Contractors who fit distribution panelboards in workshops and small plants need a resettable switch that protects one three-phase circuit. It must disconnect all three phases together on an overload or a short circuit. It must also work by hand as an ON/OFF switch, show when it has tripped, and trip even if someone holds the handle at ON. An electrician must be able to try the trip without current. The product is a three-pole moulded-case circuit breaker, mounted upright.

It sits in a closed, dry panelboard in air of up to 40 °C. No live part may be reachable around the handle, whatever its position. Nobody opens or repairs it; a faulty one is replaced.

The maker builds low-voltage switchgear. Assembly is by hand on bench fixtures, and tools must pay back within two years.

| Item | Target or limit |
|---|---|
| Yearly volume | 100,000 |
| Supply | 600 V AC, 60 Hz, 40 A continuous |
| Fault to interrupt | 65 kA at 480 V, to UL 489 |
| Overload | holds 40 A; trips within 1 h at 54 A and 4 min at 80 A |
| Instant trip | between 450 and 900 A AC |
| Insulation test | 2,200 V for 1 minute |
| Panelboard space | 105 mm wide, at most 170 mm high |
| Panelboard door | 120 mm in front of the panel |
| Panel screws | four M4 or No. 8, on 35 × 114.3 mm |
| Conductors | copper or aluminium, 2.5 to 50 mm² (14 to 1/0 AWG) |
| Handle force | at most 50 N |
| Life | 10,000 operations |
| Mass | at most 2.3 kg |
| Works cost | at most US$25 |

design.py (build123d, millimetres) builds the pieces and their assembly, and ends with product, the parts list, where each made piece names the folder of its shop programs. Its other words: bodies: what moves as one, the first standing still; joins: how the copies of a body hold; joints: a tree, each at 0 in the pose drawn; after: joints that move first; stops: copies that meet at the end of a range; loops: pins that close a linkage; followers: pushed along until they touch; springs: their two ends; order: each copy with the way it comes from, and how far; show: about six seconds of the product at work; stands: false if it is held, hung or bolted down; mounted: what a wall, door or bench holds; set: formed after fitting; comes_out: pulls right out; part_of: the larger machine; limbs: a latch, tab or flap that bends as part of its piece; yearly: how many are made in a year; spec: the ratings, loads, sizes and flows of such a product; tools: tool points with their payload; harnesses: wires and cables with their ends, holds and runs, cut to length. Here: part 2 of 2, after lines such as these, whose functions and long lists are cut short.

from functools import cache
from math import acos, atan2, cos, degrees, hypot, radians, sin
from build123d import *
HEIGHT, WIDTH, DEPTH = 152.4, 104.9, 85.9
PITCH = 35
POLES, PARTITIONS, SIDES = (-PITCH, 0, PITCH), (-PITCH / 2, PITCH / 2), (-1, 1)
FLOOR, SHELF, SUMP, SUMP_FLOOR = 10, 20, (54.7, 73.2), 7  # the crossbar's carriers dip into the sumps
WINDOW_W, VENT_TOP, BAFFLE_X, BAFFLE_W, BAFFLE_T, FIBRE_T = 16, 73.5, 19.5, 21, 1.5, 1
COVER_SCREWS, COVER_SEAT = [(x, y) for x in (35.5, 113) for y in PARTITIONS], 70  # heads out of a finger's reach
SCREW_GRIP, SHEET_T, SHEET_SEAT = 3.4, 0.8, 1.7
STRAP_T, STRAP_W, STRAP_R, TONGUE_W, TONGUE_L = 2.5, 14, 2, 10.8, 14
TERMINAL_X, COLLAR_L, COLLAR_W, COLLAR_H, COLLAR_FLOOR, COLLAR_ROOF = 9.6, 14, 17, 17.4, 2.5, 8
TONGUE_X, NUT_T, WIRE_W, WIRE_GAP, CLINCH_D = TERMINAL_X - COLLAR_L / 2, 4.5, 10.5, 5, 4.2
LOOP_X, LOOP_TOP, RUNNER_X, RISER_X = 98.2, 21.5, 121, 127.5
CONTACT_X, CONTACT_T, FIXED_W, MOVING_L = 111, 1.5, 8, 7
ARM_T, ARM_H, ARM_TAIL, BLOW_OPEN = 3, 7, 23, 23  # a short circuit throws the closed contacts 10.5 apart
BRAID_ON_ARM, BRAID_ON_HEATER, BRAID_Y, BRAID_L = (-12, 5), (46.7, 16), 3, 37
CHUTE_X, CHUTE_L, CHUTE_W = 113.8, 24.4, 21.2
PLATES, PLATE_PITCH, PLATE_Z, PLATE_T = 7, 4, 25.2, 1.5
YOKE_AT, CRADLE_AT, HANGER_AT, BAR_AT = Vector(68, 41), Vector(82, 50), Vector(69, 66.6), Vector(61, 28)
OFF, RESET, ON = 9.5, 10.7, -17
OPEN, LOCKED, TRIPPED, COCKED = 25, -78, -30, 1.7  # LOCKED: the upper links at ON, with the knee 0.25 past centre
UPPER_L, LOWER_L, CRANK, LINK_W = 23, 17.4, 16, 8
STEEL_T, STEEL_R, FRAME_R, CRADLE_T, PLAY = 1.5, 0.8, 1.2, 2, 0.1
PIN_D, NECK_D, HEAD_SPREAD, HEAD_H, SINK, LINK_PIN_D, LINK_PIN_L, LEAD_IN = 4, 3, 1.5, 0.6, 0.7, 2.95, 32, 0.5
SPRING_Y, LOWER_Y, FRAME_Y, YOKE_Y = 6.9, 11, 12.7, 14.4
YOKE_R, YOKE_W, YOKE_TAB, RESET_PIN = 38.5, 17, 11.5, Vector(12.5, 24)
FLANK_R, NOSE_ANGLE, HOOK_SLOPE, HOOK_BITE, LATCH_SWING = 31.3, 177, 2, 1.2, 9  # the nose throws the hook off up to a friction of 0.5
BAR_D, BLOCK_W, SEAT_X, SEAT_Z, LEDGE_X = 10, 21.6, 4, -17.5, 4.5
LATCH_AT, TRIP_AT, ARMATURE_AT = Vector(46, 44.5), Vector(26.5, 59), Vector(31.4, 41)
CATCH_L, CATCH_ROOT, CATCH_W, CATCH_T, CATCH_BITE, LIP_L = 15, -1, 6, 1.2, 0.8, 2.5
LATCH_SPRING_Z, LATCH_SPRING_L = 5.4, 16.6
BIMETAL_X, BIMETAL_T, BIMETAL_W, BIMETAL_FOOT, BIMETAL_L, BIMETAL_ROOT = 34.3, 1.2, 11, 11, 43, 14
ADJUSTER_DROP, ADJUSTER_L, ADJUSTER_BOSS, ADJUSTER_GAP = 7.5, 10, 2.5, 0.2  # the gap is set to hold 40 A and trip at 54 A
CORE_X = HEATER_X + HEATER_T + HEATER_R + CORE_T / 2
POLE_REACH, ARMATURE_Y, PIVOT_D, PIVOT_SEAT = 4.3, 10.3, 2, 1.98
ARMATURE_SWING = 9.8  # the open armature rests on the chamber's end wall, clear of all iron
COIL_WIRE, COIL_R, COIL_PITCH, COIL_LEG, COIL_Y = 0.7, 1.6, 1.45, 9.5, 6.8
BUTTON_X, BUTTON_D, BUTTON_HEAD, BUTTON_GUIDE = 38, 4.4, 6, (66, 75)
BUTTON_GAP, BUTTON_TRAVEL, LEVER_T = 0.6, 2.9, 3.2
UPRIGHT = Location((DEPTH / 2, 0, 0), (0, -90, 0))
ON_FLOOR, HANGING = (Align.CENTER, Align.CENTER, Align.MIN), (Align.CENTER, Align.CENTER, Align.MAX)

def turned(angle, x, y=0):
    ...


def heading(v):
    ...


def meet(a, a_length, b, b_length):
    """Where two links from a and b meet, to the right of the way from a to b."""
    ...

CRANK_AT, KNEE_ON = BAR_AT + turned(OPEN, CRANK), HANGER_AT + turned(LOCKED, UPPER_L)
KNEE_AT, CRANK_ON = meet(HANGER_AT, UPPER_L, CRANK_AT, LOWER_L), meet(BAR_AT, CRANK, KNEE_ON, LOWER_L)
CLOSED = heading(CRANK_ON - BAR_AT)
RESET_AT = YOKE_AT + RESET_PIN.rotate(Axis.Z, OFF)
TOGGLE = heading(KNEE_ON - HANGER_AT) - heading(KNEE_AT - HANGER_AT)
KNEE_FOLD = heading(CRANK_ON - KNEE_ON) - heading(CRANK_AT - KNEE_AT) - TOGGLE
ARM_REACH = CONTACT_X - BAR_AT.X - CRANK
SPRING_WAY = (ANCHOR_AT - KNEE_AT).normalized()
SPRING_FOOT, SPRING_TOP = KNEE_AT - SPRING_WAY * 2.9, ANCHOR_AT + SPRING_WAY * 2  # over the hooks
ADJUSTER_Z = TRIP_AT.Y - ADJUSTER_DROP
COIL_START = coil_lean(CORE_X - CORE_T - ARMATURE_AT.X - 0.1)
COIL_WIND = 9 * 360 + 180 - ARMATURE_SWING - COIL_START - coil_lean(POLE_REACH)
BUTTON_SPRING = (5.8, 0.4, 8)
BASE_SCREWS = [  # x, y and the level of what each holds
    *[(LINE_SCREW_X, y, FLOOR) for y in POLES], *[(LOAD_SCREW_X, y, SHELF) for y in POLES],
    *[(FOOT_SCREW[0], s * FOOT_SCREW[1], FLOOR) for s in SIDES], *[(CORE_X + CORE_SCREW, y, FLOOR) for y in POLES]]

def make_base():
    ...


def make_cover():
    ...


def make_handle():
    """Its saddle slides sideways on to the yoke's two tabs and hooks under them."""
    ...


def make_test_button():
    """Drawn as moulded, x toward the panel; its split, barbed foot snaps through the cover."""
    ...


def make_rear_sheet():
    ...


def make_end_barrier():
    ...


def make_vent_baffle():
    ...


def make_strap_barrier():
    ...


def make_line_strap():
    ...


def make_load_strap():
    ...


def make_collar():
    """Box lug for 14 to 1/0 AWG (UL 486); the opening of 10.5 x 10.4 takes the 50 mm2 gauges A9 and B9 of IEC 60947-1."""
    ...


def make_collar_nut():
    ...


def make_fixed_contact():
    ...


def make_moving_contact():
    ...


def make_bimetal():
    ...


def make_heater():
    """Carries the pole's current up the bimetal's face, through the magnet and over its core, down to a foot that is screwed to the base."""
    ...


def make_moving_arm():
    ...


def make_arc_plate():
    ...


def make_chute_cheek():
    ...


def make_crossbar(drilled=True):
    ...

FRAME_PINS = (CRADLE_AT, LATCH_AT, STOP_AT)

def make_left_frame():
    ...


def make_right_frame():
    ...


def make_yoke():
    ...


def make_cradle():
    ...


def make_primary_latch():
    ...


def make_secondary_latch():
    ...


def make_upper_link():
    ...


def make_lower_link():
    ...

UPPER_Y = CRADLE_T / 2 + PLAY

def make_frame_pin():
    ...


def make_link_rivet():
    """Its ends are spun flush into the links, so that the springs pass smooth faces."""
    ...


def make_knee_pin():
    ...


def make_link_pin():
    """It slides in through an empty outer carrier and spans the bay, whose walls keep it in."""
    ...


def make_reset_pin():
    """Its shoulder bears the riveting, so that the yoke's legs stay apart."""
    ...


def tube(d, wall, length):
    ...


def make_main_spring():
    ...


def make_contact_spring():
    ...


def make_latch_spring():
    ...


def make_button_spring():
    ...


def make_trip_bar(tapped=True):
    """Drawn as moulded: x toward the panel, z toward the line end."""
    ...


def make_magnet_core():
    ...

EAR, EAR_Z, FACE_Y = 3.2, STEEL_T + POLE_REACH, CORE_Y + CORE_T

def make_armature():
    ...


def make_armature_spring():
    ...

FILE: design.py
# ---- Standard parts

def pan_screw(d, length, head_d, head_h):
    with BuildPart() as screw:
        Cylinder(head_d / 2, head_h, align=ON_FLOOR)
        fillet(screw.edges().sort_by(Axis.Z)[-1], head_h / 2)
        Cylinder(d / 2, length, align=HANGING)
        with Locations((0, 0, head_h)), PolarLocations(0, 2, angular_range=180):
            Box(d, d / 5, head_h, mode=Mode.SUBTRACT)
    return screw.part


def set_screw(d, length):
    with BuildPart() as screw:
        Cylinder(d / 2, length, align=HANGING)
        chamfer(screw.edges().sort_by(Axis.Z)[0], d / 10)
        with BuildSketch():
            RegularPolygon(d / 4, 6, major_radius=False)
        extrude(amount=-0.6 * d, mode=Mode.SUBTRACT)
    return screw.part


def clinch_nut():
    with BuildPart() as nut:
        Cylinder(3.15, 1.5, align=ON_FLOOR)
        Cylinder(CLINCH_D / 2, 0.9, align=HANGING)
        Hole(1.5)
    return nut.part


def dowel(d, length):
    with BuildPart() as pin:
        Cylinder(d / 2, length, align=ON_FLOOR)
        chamfer(pin.edges().filter_by(GeomType.CIRCLE), d / 10)
    return pin.part


def at(point=(0, 0), y=0, angle=0):
    """The place in the upright product of a point (x, z) of the case."""
    return UPRIGHT * Location((Vector(point).X, y, Vector(point).Y), (0, -angle, 0))


def spot(point, y=0):
    return list(at(point, y).position)


def way(angle):
    return list(at(angle=angle).x_axis.direction)


OVER, ALONG_Y = Rot(180, 0, 0), Rot(-90, 0, 0)
TERMINALS = [(x, y) for x in (HEIGHT - TERMINAL_X, TERMINAL_X) for y in POLES]
SLEEVE_L, WASHER_T, CONICAL_T = 11.6, 0.9, 0.6

if __name__ == "__main__":
    line_strap, load_strap, collar, bimetal, arm = make_line_strap(), make_load_strap(), make_collar(), make_bimetal(), make_moving_arm()
    plate, cheek, core, armature, coil = make_arc_plate(), make_chute_cheek(), make_magnet_core(), make_armature(), make_armature_spring()
    heater, base_screw, foot_screw = make_heater(), pan_screw(3, 8, 5.6, 2.4), pan_screw(3, 10, 5.6, 2.4)
    collar_screw, cover_screw = pan_screw(4, 10, 8, 3.1), pan_screw(3.5, 22, 6.6, 2.9)
    plates = [at((CHUTE_X, PLATE_Z + i * PLATE_PITCH), y) * Rot(180 * i, 0, 0) * Pos(0, 0, -PLATE_T / 2) for y in POLES for i in range(PLATES)]
    cheeks = [at((CHUTE_X, 0), y) * Rot(0, 0, turn) * Pos(0, (CHUTE_W + FIBRE_T) / 2) for y in POLES for turn in (180, 0)]
    assembly = Compound(children=[
        at() * make_base(),  # Base-1
        at() * make_cover(),  # Cover-1
        at(YOKE_AT, 0, OFF) * make_handle(),  # Handle-1
        at((BUTTON_X, BUTTON_GUIDE[0]), PITCH, -90) * make_test_button(),  # Test button-1
        at((BUTTON_X, BUTTON_GUIDE[1]), PITCH) * make_button_spring(),  # Button spring-1
        at((0, SHEET_SEAT - SHEET_T)) * make_rear_sheet(),  # Rear sheet-1
        *[at((BAFFLE_X + BAFFLE_T / 2, SHELF + STRAP_T), y, 90) * make_end_barrier() for y in POLES],  # End barrier
        *[at((HEIGHT - BAFFLE_X + BAFFLE_T / 2, SHELF + STRAP_T), y, 90) * make_vent_baffle() for y in POLES],  # Vent baffle
        *[at(y=y) * line_strap for y in POLES],  # Line strap
        *[at((CONTACT_X, LOOP_TOP), y) * make_fixed_contact() for y in POLES],  # Fixed contact
        *[at((CONTACT_X, LOOP_TOP), y) * make_strap_barrier() for y in POLES],  # Strap barrier
        *[at(y=y) * load_strap for y in POLES],  # Load strap
        *[at((BIMETAL_X + BIMETAL_T, BIMETAL_FOOT), y, 90) * bimetal for y in POLES],  # Bimetal
        *[at(y=y) * heater for y in POLES],  # Heater
        *[at((x, SHELF), y) * collar for x, y in TERMINALS],  # Collar
        *[at((x, SHELF + STRAP_T), y) * make_collar_nut() for x, y in TERMINALS],  # Collar nut
        *[place * plate for place in plates],  # Arc plate
        *[place * cheek for place in cheeks],  # Chute cheek
        at(BAR_AT, 0, OPEN) * make_crossbar(),  # Crossbar-1
        *[at(CRANK_AT, y, OPEN) * arm for y in POLES],  # Moving arm
        *[at(CRANK_AT, y, OPEN) * Pos(ARM_REACH, 0, -ARM_H / 2 - CONTACT_T) * make_moving_contact() for y in POLES],  # Moving contact
        *[at(BAR_AT, y, OPEN) * Pos(SEAT_X, 0, SEAT_Z) * make_contact_spring() for y in POLES],  # Contact spring
        at() * make_left_frame(),  # Left frame-1
        at() * make_right_frame(),  # Right frame-1
        *[at(point) * make_frame_pin() for point in FRAME_PINS],  # Frame pin
        at(YOKE_AT, 0, OFF) * Pos(0, 0, YOKE_R) * OVER * make_yoke(),  # Yoke-1
        at(RESET_AT) * make_reset_pin(),  # Reset pin-1
        at(CRADLE_AT) * make_cradle(),  # Cradle-1
        at(HANGER_AT) * make_link_rivet(),  # Link rivet-1
        *[at(HANGER_AT, s * (UPPER_Y + STEEL_T / 2), heading(KNEE_AT - HANGER_AT)) * Rot(90 + 90 * s, 0, 0) * make_upper_link() for s in SIDES],  # Upper link
        at(KNEE_AT) * make_knee_pin(),  # Knee pin-1
        *[at(KNEE_AT, s * (LOWER_Y + STEEL_T / 2), heading(CRANK_AT - KNEE_AT)) * make_lower_link() for s in SIDES],  # Lower link
        *[at(SPRING_FOOT, s * SPRING_Y, heading(SPRING_WAY) - 90) * make_main_spring() for s in SIDES],  # Main spring
        at(LATCH_AT) * make_primary_latch(),  # Primary latch-1
        at(TRIP_AT - (0, CATCH_T / 2)) * make_secondary_latch(),  # Secondary latch-1
        at(TRIP_AT + (0, LATCH_SPRING_Z), 0, -90) * make_latch_spring(),  # Latch spring-1
        at(TRIP_AT, 0, -90) * make_trip_bar(),  # Trip bar-1
        *[at((CORE_X, FLOOR), y, 90) * core for y in POLES],  # Magnet core
        *[at(ARMATURE_AT, y, -90 - ARMATURE_SWING) * Pos(0, 0, -EAR_Z) * armature for y in POLES],  # Armature
        *[at(ARMATURE_AT, y + COIL_Y, COIL_START) * Rot(90, 0, 0) * coil for y in POLES],  # Armature spring
        *[at(ARMATURE_AT, y - 12) * ALONG_Y * dowel(PIVOT_D, 24) for y in POLES],  # Armature pin
        *[at(CRANK_AT, s * PITCH - 12) * ALONG_Y * dowel(NECK_D, 24) for s in SIDES],  # Arm pin
        at(CRANK_AT) * make_link_pin(),  # Link pin-1
        *[at(p, s * (CRADLE_T + PLAY) / 2) * Rot(-90 * s, 0, 0) * tube(6, 0.9, SLEEVE_L) for p in FRAME_PINS[:2] for s in SIDES],  # Sleeve
        *[at((BIMETAL_X - ADJUSTER_GAP - ADJUSTER_L, ADJUSTER_Z), y, 90) * set_screw(3, ADJUSTER_L) for y in POLES],  # Calibration screw
        *[at((x, SHELF + STRAP_T + NUT_T + WIRE_GAP + 20), y) * set_screw(8, 20) for x, y in TERMINALS],  # Wire screw
        *[at((x, SHELF - COLLAR_FLOOR), y) * OVER * tube(7.6, 1.75, WASHER_T) for x, y in TERMINALS],  # Lock washer
        *[at((x, SHELF - COLLAR_FLOOR - WASHER_T), y) * OVER * collar_screw for x, y in TERMINALS],  # Collar screw
        *[at((x, z - SCREW_GRIP), y) * OVER * tube(7, 1.9, CONICAL_T) for x, y, z in BASE_SCREWS],  # Conical washer
        *[at((x, z - SCREW_GRIP - CONICAL_T), y) * OVER * base_screw for x, y, z in BASE_SCREWS[:8]],  # Base screw
        *[at((x, z - SCREW_GRIP - CONICAL_T), y) * OVER * foot_screw for x, y, z in BASE_SCREWS[8:]],  # Foot screw
        *[at((x, z + STRAP_T), y) * clinch_nut() for x, y, z in BASE_SCREWS[:6]],  # Clinch nut
        *[at((x, COVER_SEAT), y) * cover_screw for x, y in COVER_SCREWS],  # Cover screw
    ])

MADE = {  # material and finish: pieces
    ("BMC", "#37383b plastic"): ["Base", "Crossbar", "Trip bar"],
    ("BMC", "#d8d8d6 plastic"): ["Cover"],
    ("BMC", "#262626 plastic"): ["Handle"],
    ("PA6-GF30 V0", "#c0281e plastic"): ["Test button"],
    ("vulcanised fibre", "#3c3c3e plastic"): ["Rear sheet"],
    ("vulcanised fibre", "#6b3228 plastic"): ["End barrier", "Vent baffle", "Strap barrier", "Chute cheek"],
    ("copper ETP", "silver"): ["Line strap", "Load strap", "Moving arm"],
    ("silver contact AgSnO2", "silver"): ["Fixed contact", "Moving contact"],
    ("bimetal strip steel", "steel"): ["Bimetal"],
    ("stainless steel 304", "steel"): ["Heater"],
    ("steel DC01", "zinc steel"): ["Arc plate", "Upper link", "Lower link", "Magnet core", "Armature"],
    ("structural steel S355", "zinc steel"): ["Yoke", "Left frame", "Right frame"],
    ("aluminium 6061-T6", "tin"): ["Collar"],
    ("structural steel S355", "tin"): ["Collar nut"],
    ("steel DC01", "blackened steel"): ["Cradle", "Primary latch", "Secondary latch"],
    ("cold-heading steel C10C", "zinc steel"): ["Link rivet", "Reset pin"],
    ("bolt steel 23MnB4", "blackened steel"): ["Knee pin", "Link pin"],
    ("case-hardening steel 16MnCr5", "blackened steel"): ["Frame pin"],
    ("spring steel", "steel"): ["Main spring", "Contact spring", "Latch spring", "Armature spring", "Button spring"]}
STANDARD = {"Armature pin": "ISO2338 2x24",  # austenitic stainless, so that it takes no flux
            "Arm pin": "ISO2338 3x24", "Calibration screw": "ISO4026 M3x10", "Wire screw": "ISO4026 M8x20", "Collar screw": "ISO7045 M4x10",
            "Base screw": "ISO7045 M3x8", "Foot screw": "ISO7045 M3x10", "Clinch nut": "CLINCH M3", "Cover screw": "TAPPING 3.5x22"}
FRONT, REAR, LEFT, RIGHT, LINE, LOAD = [-1, 0, 0], [1, 0, 0], [0, 1, 0], [0, -1, 0], [0, 0, 1], [0, 0, -1]
THREE, SIX = range(1, 4), range(1, 7)
EACH_POLE, EACH_SIDE = list(zip(THREE, POLES)), list(zip((1, 2), SIDES))
STRAPS = [f"{end} strap-{n}" for end in ("Line", "Load") for n in THREE]


def copies(name, numbers):
    return [f"{name}-{n}" for n in numbers]


def chute_plates(n):
    return copies("Arc plate", range((n - 1) * PLATES + 1, n * PLATES + 1))


def hinge(name, on, point, y=0, **more):
    return {"name": name, "type": "hinge", "on": on, "moves": name, "at": spot(point, y), "axis": RIGHT, **more}


def put(names, side, travel):
    return {"put": [names] if isinstance(names, str) else names, "from": side, "travel": travel}


def group(name, first, *steps):
    return {"group": name, "steps": [{"put": [first]}, *steps]}


def folded(cradle):
    """The open mechanism with its cradle at this angle and the reset pin against it."""
    hanger = CRADLE_AT + (HANGER_AT - CRADLE_AT).rotate(Axis.Z, cradle)
    reach = RESET_AT.X - CRADLE_AT.X + (CRADLE_AT - YOKE_AT).dot(turned(cradle, 1))
    return {"cradle": cradle, "upper links": heading(meet(hanger, UPPER_L, CRANK_AT, LOWER_L) - hanger) - heading(KNEE_AT - HANGER_AT) - cradle,
            "handle": cradle + degrees(acos(reach / RESET_PIN.length)) - heading(RESET_AT - YOKE_AT)}


product = {
    "name": "Three-pole moulded-case circuit breaker, 40 A",
    "yearly": 100000,
    "pieces": {
        **{name: {"folder": name.lower().replace(" ", "_"), "material": material, "finish": finish,
                  **({"set": True} if name in ("Arc plate", "Frame pin", "Reset pin", "Link rivet") else {})}
           for (material, finish), names in MADE.items() for name in names},
        **{name: {"bought": size} for name, size in STANDARD.items()},
        "Sleeve": {"bought": "steel spacer sleeve 4.2 x 6 x 11.6", "material": "zinc steel", "finish": "zinc steel", "grams": 1.2},
        "Conical washer": {"bought": "conical spring washer M3, DIN 6796, 3.2 x 7 x 0.6", "material": "zinc steel", "finish": "zinc steel", "grams": 0.14},
        "Lock washer": {"bought": "spring lock washer M4, DIN 127 B, 4.1 x 7.6 x 0.9", "material": "zinc steel", "finish": "zinc steel", "grams": 0.2}},
    "bodies": {
        "case": ["Base-1"],
        "handle": ["Yoke-1", "Handle-1", "Reset pin-1"],  # the bay's walls keep the handle on its tabs
        "cradle": ["Cradle-1"],
        "upper links": ["Upper link-1", "Upper link-2", "Link rivet-1", "Knee pin-1"],
        **{f"lower link {n}": [f"Lower link-{n}"] for n in (1, 2)},  # the frames keep the links on the pin
        "crossbar": ["Crossbar-1", "Link pin-1", "Arm pin-1", "Arm pin-2"],  # the base's walls keep the pins in
        "latch": ["Primary latch-1"],
        "trip bar": ["Trip bar-1", "Secondary latch-1", *copies("Calibration screw", THREE)],
        "button": ["Test button-1"],
        **{f"arm {n}": [f"Moving arm-{n}", f"Moving contact-{n}"] for n in THREE},
        **{f"armature {n}": [f"Armature-{n}"] for n in THREE},
        **{f"wire screw {n}": [f"Wire screw-{n}"] for n in SIX}},
    "joins": [
        ["Rear sheet-1", "Base-1", "glue"], ["Reset pin-1", "Yoke-1", "stake"],
        ["Trip bar-1", "Secondary latch-1", "overmould"], ["Test button-1", "Cover-1", "snap"],
        *[[f"Clinch nut-{n}", strap, "press"] for n, strap in zip(SIX, STRAPS)],
        *[[f"Base screw-{n}", nut, "glue"] for n, nut in enumerate([*copies("Clinch nut", SIX), "Right frame-1", "Left frame-1"], 1)],  # thread lock
        *[[f"Foot screw-{n}", f"Heater-{n}", "glue"] for n in THREE], *[[f"Calibration screw-{n}", "Trip bar-1", "glue"] for n in THREE],  # thread lock
        *[["Link rivet-1", f"Upper link-{n}", "stake"] for n in (1, 2)],
        *[[f"Frame pin-{n}", f"{side} frame-1", "stake"] for n in THREE for side in ("Left", "Right")],
        *[[f"{a}-{n}", f"{b}-{n}", how] for n in THREE for a, b, how in (
            ("Fixed contact", "Line strap", "solder"), ("Moving contact", "Moving arm", "solder"),  # hard silver solder, 700 C, heated locally
            ("Bimetal", "Load strap", "solder"),  # hard silver solder
            ("Heater", "Bimetal", "weld"),  # at the bimetal's foot only
            ("Strap barrier", "Line strap", "glue"), ("Armature pin", "Magnet core", "press"))],
        *[[name, f"Chute cheek-{k}", "stake"] for n in THREE for name in chute_plates(n) for k in (2 * n - 1, 2 * n)]],
    "joints": [
        # The handle itself pushes the cradle to COCKED, and only past OFF
        hinge("handle", "case", YOKE_AT, range=[ON - OFF, RESET - OFF], after={"cradle": COCKED, "upper links": 0}),
        hinge("crossbar", "case", BAR_AT, range=[CLOSED - OPEN - 0.2, 0.2]),
        hinge("cradle", "case", CRADLE_AT, range=[TRIPPED, COCKED], after={"handle": ON - OFF, "upper links": TOGGLE, "button": BUTTON_TRAVEL, "latch": LATCH_SWING}),
        hinge("upper links", "cradle", HANGER_AT, range=[0, TOGGLE], after={"handle": ON - OFF, "cradle": 0}),
        *[hinge(f"lower link {n}", "upper links", KNEE_AT, s * LOWER_Y, range=[KNEE_FOLD - 0.3, 3]) for n, s in EACH_SIDE],
        hinge("latch", "case", LATCH_AT, range=[0, LATCH_SWING], after={"button": BUTTON_TRAVEL}),  # a bimetal or an armature frees it as well
        hinge("trip bar", "case", TRIP_AT, range=[-13.7, 0]),
        {"name": "button", "type": "slide", "on": "case", "moves": "button", "at": spot((BUTTON_X, BUTTON_GUIDE[0]), PITCH), "axis": REAR, "range": [0, BUTTON_TRAVEL]},
        *[hinge(f"arm {n}", "crossbar", CRANK_AT, y, range=[0, BLOW_OPEN]) for n, y in EACH_POLE],
        *[hinge(f"armature {n}", "case", ARMATURE_AT, y, range=[0, ARMATURE_SWING]) for n, y in EACH_POLE],
        *[{"name": f"wire screw {n}", "type": "screw", "on": "case", "moves": f"wire screw {n}", "at": spot((x, SHELF + COLLAR_H), y), "axis": REAR,
           "pitch": 1.25, "range": [-11.6 * 360, WIRE_GAP / 1.25 * 360], "comes_out": True} for n, (x, y) in zip(SIX, TERMINALS)]],
    # Heat curves each bimetal along its free length, without stress
    "limbs": [{"name": f"bimetal {n}", "of": f"Bimetal-{n}", "box": [[BIMETAL_ROOT, -BIMETAL_W, -1], [BIMETAL_L + 1, BIMETAL_W, 3]],
               "at": spot((BIMETAL_X + BIMETAL_T / 2, BIMETAL_FOOT + BIMETAL_ROOT), y), "axis": RIGHT, "range": [0, 2.8]} for n, y in EACH_POLE],
    "loops": [{"between": [f"lower link {n}", "crossbar"], "at": spot(CRANK_AT, s * LOWER_Y), "axis": RIGHT} for n, s in EACH_SIDE],
    "stops": [
        {"joint": "handle", "at": ON - OFF, "between": ["Reset pin-1", "Left frame-1"]},
        {"joint": "handle", "at": RESET - OFF, "between": ["Reset pin-1", "Left frame-1"]},
        {"joint": "upper links", "at": 0, "between": ["Link pin-1", "Left frame-1"]},
        {"joint": "upper links", "at": TOGGLE, "between": ["Knee pin-1", "Cradle-1"]},
        {"joint": "cradle", "at": TRIPPED, "between": ["Cradle-1", "Frame pin-3"]},
        {"joint": "latch", "at": 0, "between": ["Primary latch-1", "Cradle-1"]},
        {"joint": "trip bar", "at": 0, "between": ["Secondary latch-1", "Primary latch-1"]},
        {"joint": "button", "at": 0, "between": ["Test button-1", "Cover-1"]},
        *[{"joint": f"arm {n}", "at": end, "between": [f"Moving arm-{n}", "Crossbar-1"]} for n in THREE for end in (0, BLOW_OPEN)],
        *[{"joint": f"armature {n}", "at": 0, "between": [f"Armature-{n}", "Base-1"]} for n in THREE],
        *[{"joint": f"armature {n}", "at": ARMATURE_SWING, "between": [f"Armature-{n}", f"Magnet core-{n}"]} for n in THREE],
        *[{"joint": f"wire screw {n}", "at": WIRE_GAP / 1.25 * 360, "between": [f"Wire screw-{n}", f"Collar nut-{n}"]} for n in SIX]],
    "followers": [
        # Each bimetal pushes the trip bar by its calibration screw
        {"joint": "trip bar", "between": ["Trip bar-1", "Test button-1", *copies("Armature", THREE), *copies("Bimetal", THREE)], "toward": 1},
        *[{"joint": f"arm {n}", "between": [f"Moving contact-{n}", f"Fixed contact-{n}"], "toward": -1} for n in THREE]],
    "springs": [
        *[{"copy": f"Main spring-{n}", "from": ["upper links", spot(SPRING_FOOT, s * SPRING_Y)], "to": ["handle", spot(SPRING_TOP, s * SPRING_Y)]}
          for n, s in EACH_SIDE],
        *[{"copy": f"Contact spring-{n}", "from": ["crossbar", spot(BAR_AT + turned(OPEN, SEAT_X, SEAT_Z), y)],
           "to": [f"arm {n}", spot(BAR_AT + turned(OPEN, SEAT_X, -ARM_H / 2), y)]} for n, y in EACH_POLE],
        *[{"copy": f"Armature spring-{n}", "from": ["case", spot(ARMATURE_AT + turned(COIL_START, COIL_R, -COIL_LEG), y + COIL_Y)],
           "to": [f"armature {n}", spot(ARMATURE_AT + turned(COIL_START + COIL_WIND, COIL_R, COIL_LEG), y + COIL_Y - COIL_PITCH * COIL_WIND / 360)]}
          for n, y in EACH_POLE],
        {"copy": "Button spring-1", "from": ["case", spot((BUTTON_X, BUTTON_GUIDE[1]), PITCH)],
         "to": ["button", spot((BUTTON_X, BUTTON_GUIDE[1] + BUTTON_SPRING[2]), PITCH)]},
        {"copy": "Latch spring-1", "from": ["trip bar", spot(TRIP_AT + (0, LATCH_SPRING_Z))], "to": ["latch", spot(TRIP_AT + (LATCH_SPRING_L, LATCH_SPRING_Z))]}],
    "harnesses": [  # each braid loops sideways from the heater's fixed foot to the arm, near the crossbar's axis
        {"name": f"Braid {n}", "after": f"@arm {n}",
         "ends": {"arm": {"on": f"Moving arm-{n}", "by": "weld", "at": spot(CRANK_AT + turned(OPEN, *BRAID_ON_ARM), y), "out": way(168)},
                  "heater": {"on": f"Heater-{n}", "by": "weld", "at": spot(BRAID_ON_HEATER, y + BRAID_Y), "out": [-0.55, 0.85, 0]}},
         "runs": [["arm", BRAID_L, "heater"]], "wires": [[f"L{n}", "arm.1", "heater.1", "10 mm2 flex bare copper braid", 40]]} for n, y in EACH_POLE],
    "order": [
        {"put": ["Base-1"]},
        *[step for n in THREE for step in (
            group(f"line {n}", f"Line strap-{n}", {"put": [f"Clinch nut-{n}"], "path": [[-2, 0, 0], [0, 20, 0]]},  # pressed against a block in the loop
                  put(f"Fixed contact-{n}", FRONT, 10), put(f"Strap barrier-{n}", FRONT, 10)),
            put(f"@line {n}", FRONT, 60), put(f"Conical washer-{n}", REAR, 30), put(f"Base screw-{n}", REAR, 30),
            group(f"arm {n}", f"Moving arm-{n}", put(f"Moving contact-{n}", REAR, 40)),
            group(f"pole {n}", f"Load strap-{n}", put(f"Bimetal-{n}", LINE, 10), put(f"Heater-{n}", LINE, 10), put(f"@arm {n}", LINE, 10),  # in a welding jig
                  put(f"Clinch nut-{n + 3}", FRONT, 10), put(f"Magnet core-{n}", REAR, 45), put(f"Armature spring-{n}", LOAD, 20),
                  put(f"Armature-{n}", LOAD, 20), put(f"Armature pin-{n}", LEFT, 30)))],
        group("trip bar", "Secondary latch-1", put("Trip bar-1", LOAD, 15), put(copies("Calibration screw", THREE), LOAD, 15)),
        group("toggle", "Cradle-1", put("Link rivet-1", LEFT, 10), put("Upper link-1", RIGHT, 10), put("Upper link-2", LEFT, 10),
              put("Knee pin-1", LEFT, 30), put("Main spring-1", RIGHT, 15), put("Main spring-2", LEFT, 15),
              put("Lower link-1", RIGHT, 10), put("Lower link-2", LEFT, 10)),
        group("crossbar", "Crossbar-1", put(copies("Contact spring", THREE), way(OPEN + 90), 30), put("@pole 2", way(OPEN + 90), 40)),
        group("mechanism", "Right frame-1", put(copies("Frame pin", THREE), LEFT, 10), put(copies("Sleeve", (1, 3)), LEFT, 35),
              put("@toggle", LEFT, 35), put("Primary latch-1", LEFT, 35), put(copies("Sleeve", (2, 4)), LEFT, 35), put("Left frame-1", LEFT, 20),
              {"put": ["@crossbar"], "path": [[11, 0, 0], [4, 0, -4], [0, 0, -80]]}, put("Link pin-1", LEFT, 70),
              put("@pole 1", way(OPEN + 90), 40), put("Arm pin-1", RIGHT, 30), put("@pole 3", way(OPEN + 90), 40), put("Arm pin-2", LEFT, 30),
              put("Yoke-1", way(OFF + 90), 50), put("Reset pin-1", LEFT, 40), put("Handle-1", LEFT, 40), put("@trip bar", LOAD, 30),
              put("Latch spring-1", LEFT, 60)),
        put("@mechanism", FRONT, 80),  # its fixture carries the poles and the trip bar with it, and holds the armatures off the wall
        put(copies("Conical washer", range(4, 12)), REAR, 30), put(copies("Base screw", range(4, 9)) + copies("Foot screw", THREE), REAR, 30),
        *[step for n in THREE for step in (
            group(f"chute {n}", f"Chute cheek-{2 * n - 1}", put(chute_plates(n), LEFT, 10), put(f"Chute cheek-{2 * n}", LEFT, 10)),
            put(f"@chute {n}", FRONT, 60))],
        put(copies("Vent baffle", THREE) + copies("End barrier", THREE), FRONT, 50),
        group("cover", "Cover-1", put("Button spring-1", FRONT, 20), put("Test button-1", FRONT, 30)),
        put("@cover", FRONT, 80), put(copies("Cover screw", range(1, 5)), FRONT, 50),  # the shut breaker is calibrated through its end barriers
        put(copies("Collar", (1, 2, 3)), LINE, 25), put(copies("Collar", (4, 5, 6)), LOAD, 25),
        put(copies("Collar nut", (1, 2, 3)), LINE, 25), put(copies("Collar nut", (4, 5, 6)), LOAD, 25),
        put(copies("Lock washer", SIX), REAR, 30), put(copies("Collar screw", SIX), REAR, 30), put(copies("Wire screw", SIX), FRONT, 70),
        put("Rear sheet-1", REAR, 10)],
    "show": [
        {"move": {"handle": ON - OFF}, "seconds": 1.2}, {"move": {"upper links": TOGGLE, "cradle": 0}, "seconds": 0.3},
        {"move": {"button": BUTTON_TRAVEL}, "seconds": 1.2}, {"move": {"latch": LATCH_SWING}, "seconds": 0.2},
        {"move": {"cradle": TRIPPED, "upper links": TOGGLE}, "seconds": 0.3}, {"move": folded(TRIPPED), "seconds": 0.3},
        *[{"move": folded(TRIPPED * left / 6), "seconds": 0.25, "steady": True} for left in range(5, -1, -1)],
        {"move": {"handle": RESET - OFF, "cradle": COCKED, "upper links": 0}, "seconds": 0.2},
        {"move": {"latch": 0}, "seconds": 0.2},
        {"move": {"handle": 0, "cradle": 0, "upper links": 0, "button": 0}, "seconds": 0.4}],
    "stands": False, "mounted": ["Base-1"], "part_of": "panelboard",
    "spec": {"volts": 600, "amps": 40, "hz": 60, "ka": 65, "watts_lost": 8, "grams": 2000, "size": [105, WIDTH, HEIGHT],
             "mates": [["Base-1", "holes 35x114.3"], *[[collar, "wire 2.5 to 50 mm2"] for collar in copies("Collar", SIX)]],
             "hot": {heater: 110 for heater in copies("Heater", THREE)},  # at 40 A in air of 40 C
             "swap": {"pull": FRONT, "grip": "Cover-1", "release": "four panel screws", "live": False, "tools": True},
             "work": [{"drive": "button", "by": "finger", "out": "trip bar", "travel": 13}]},
}
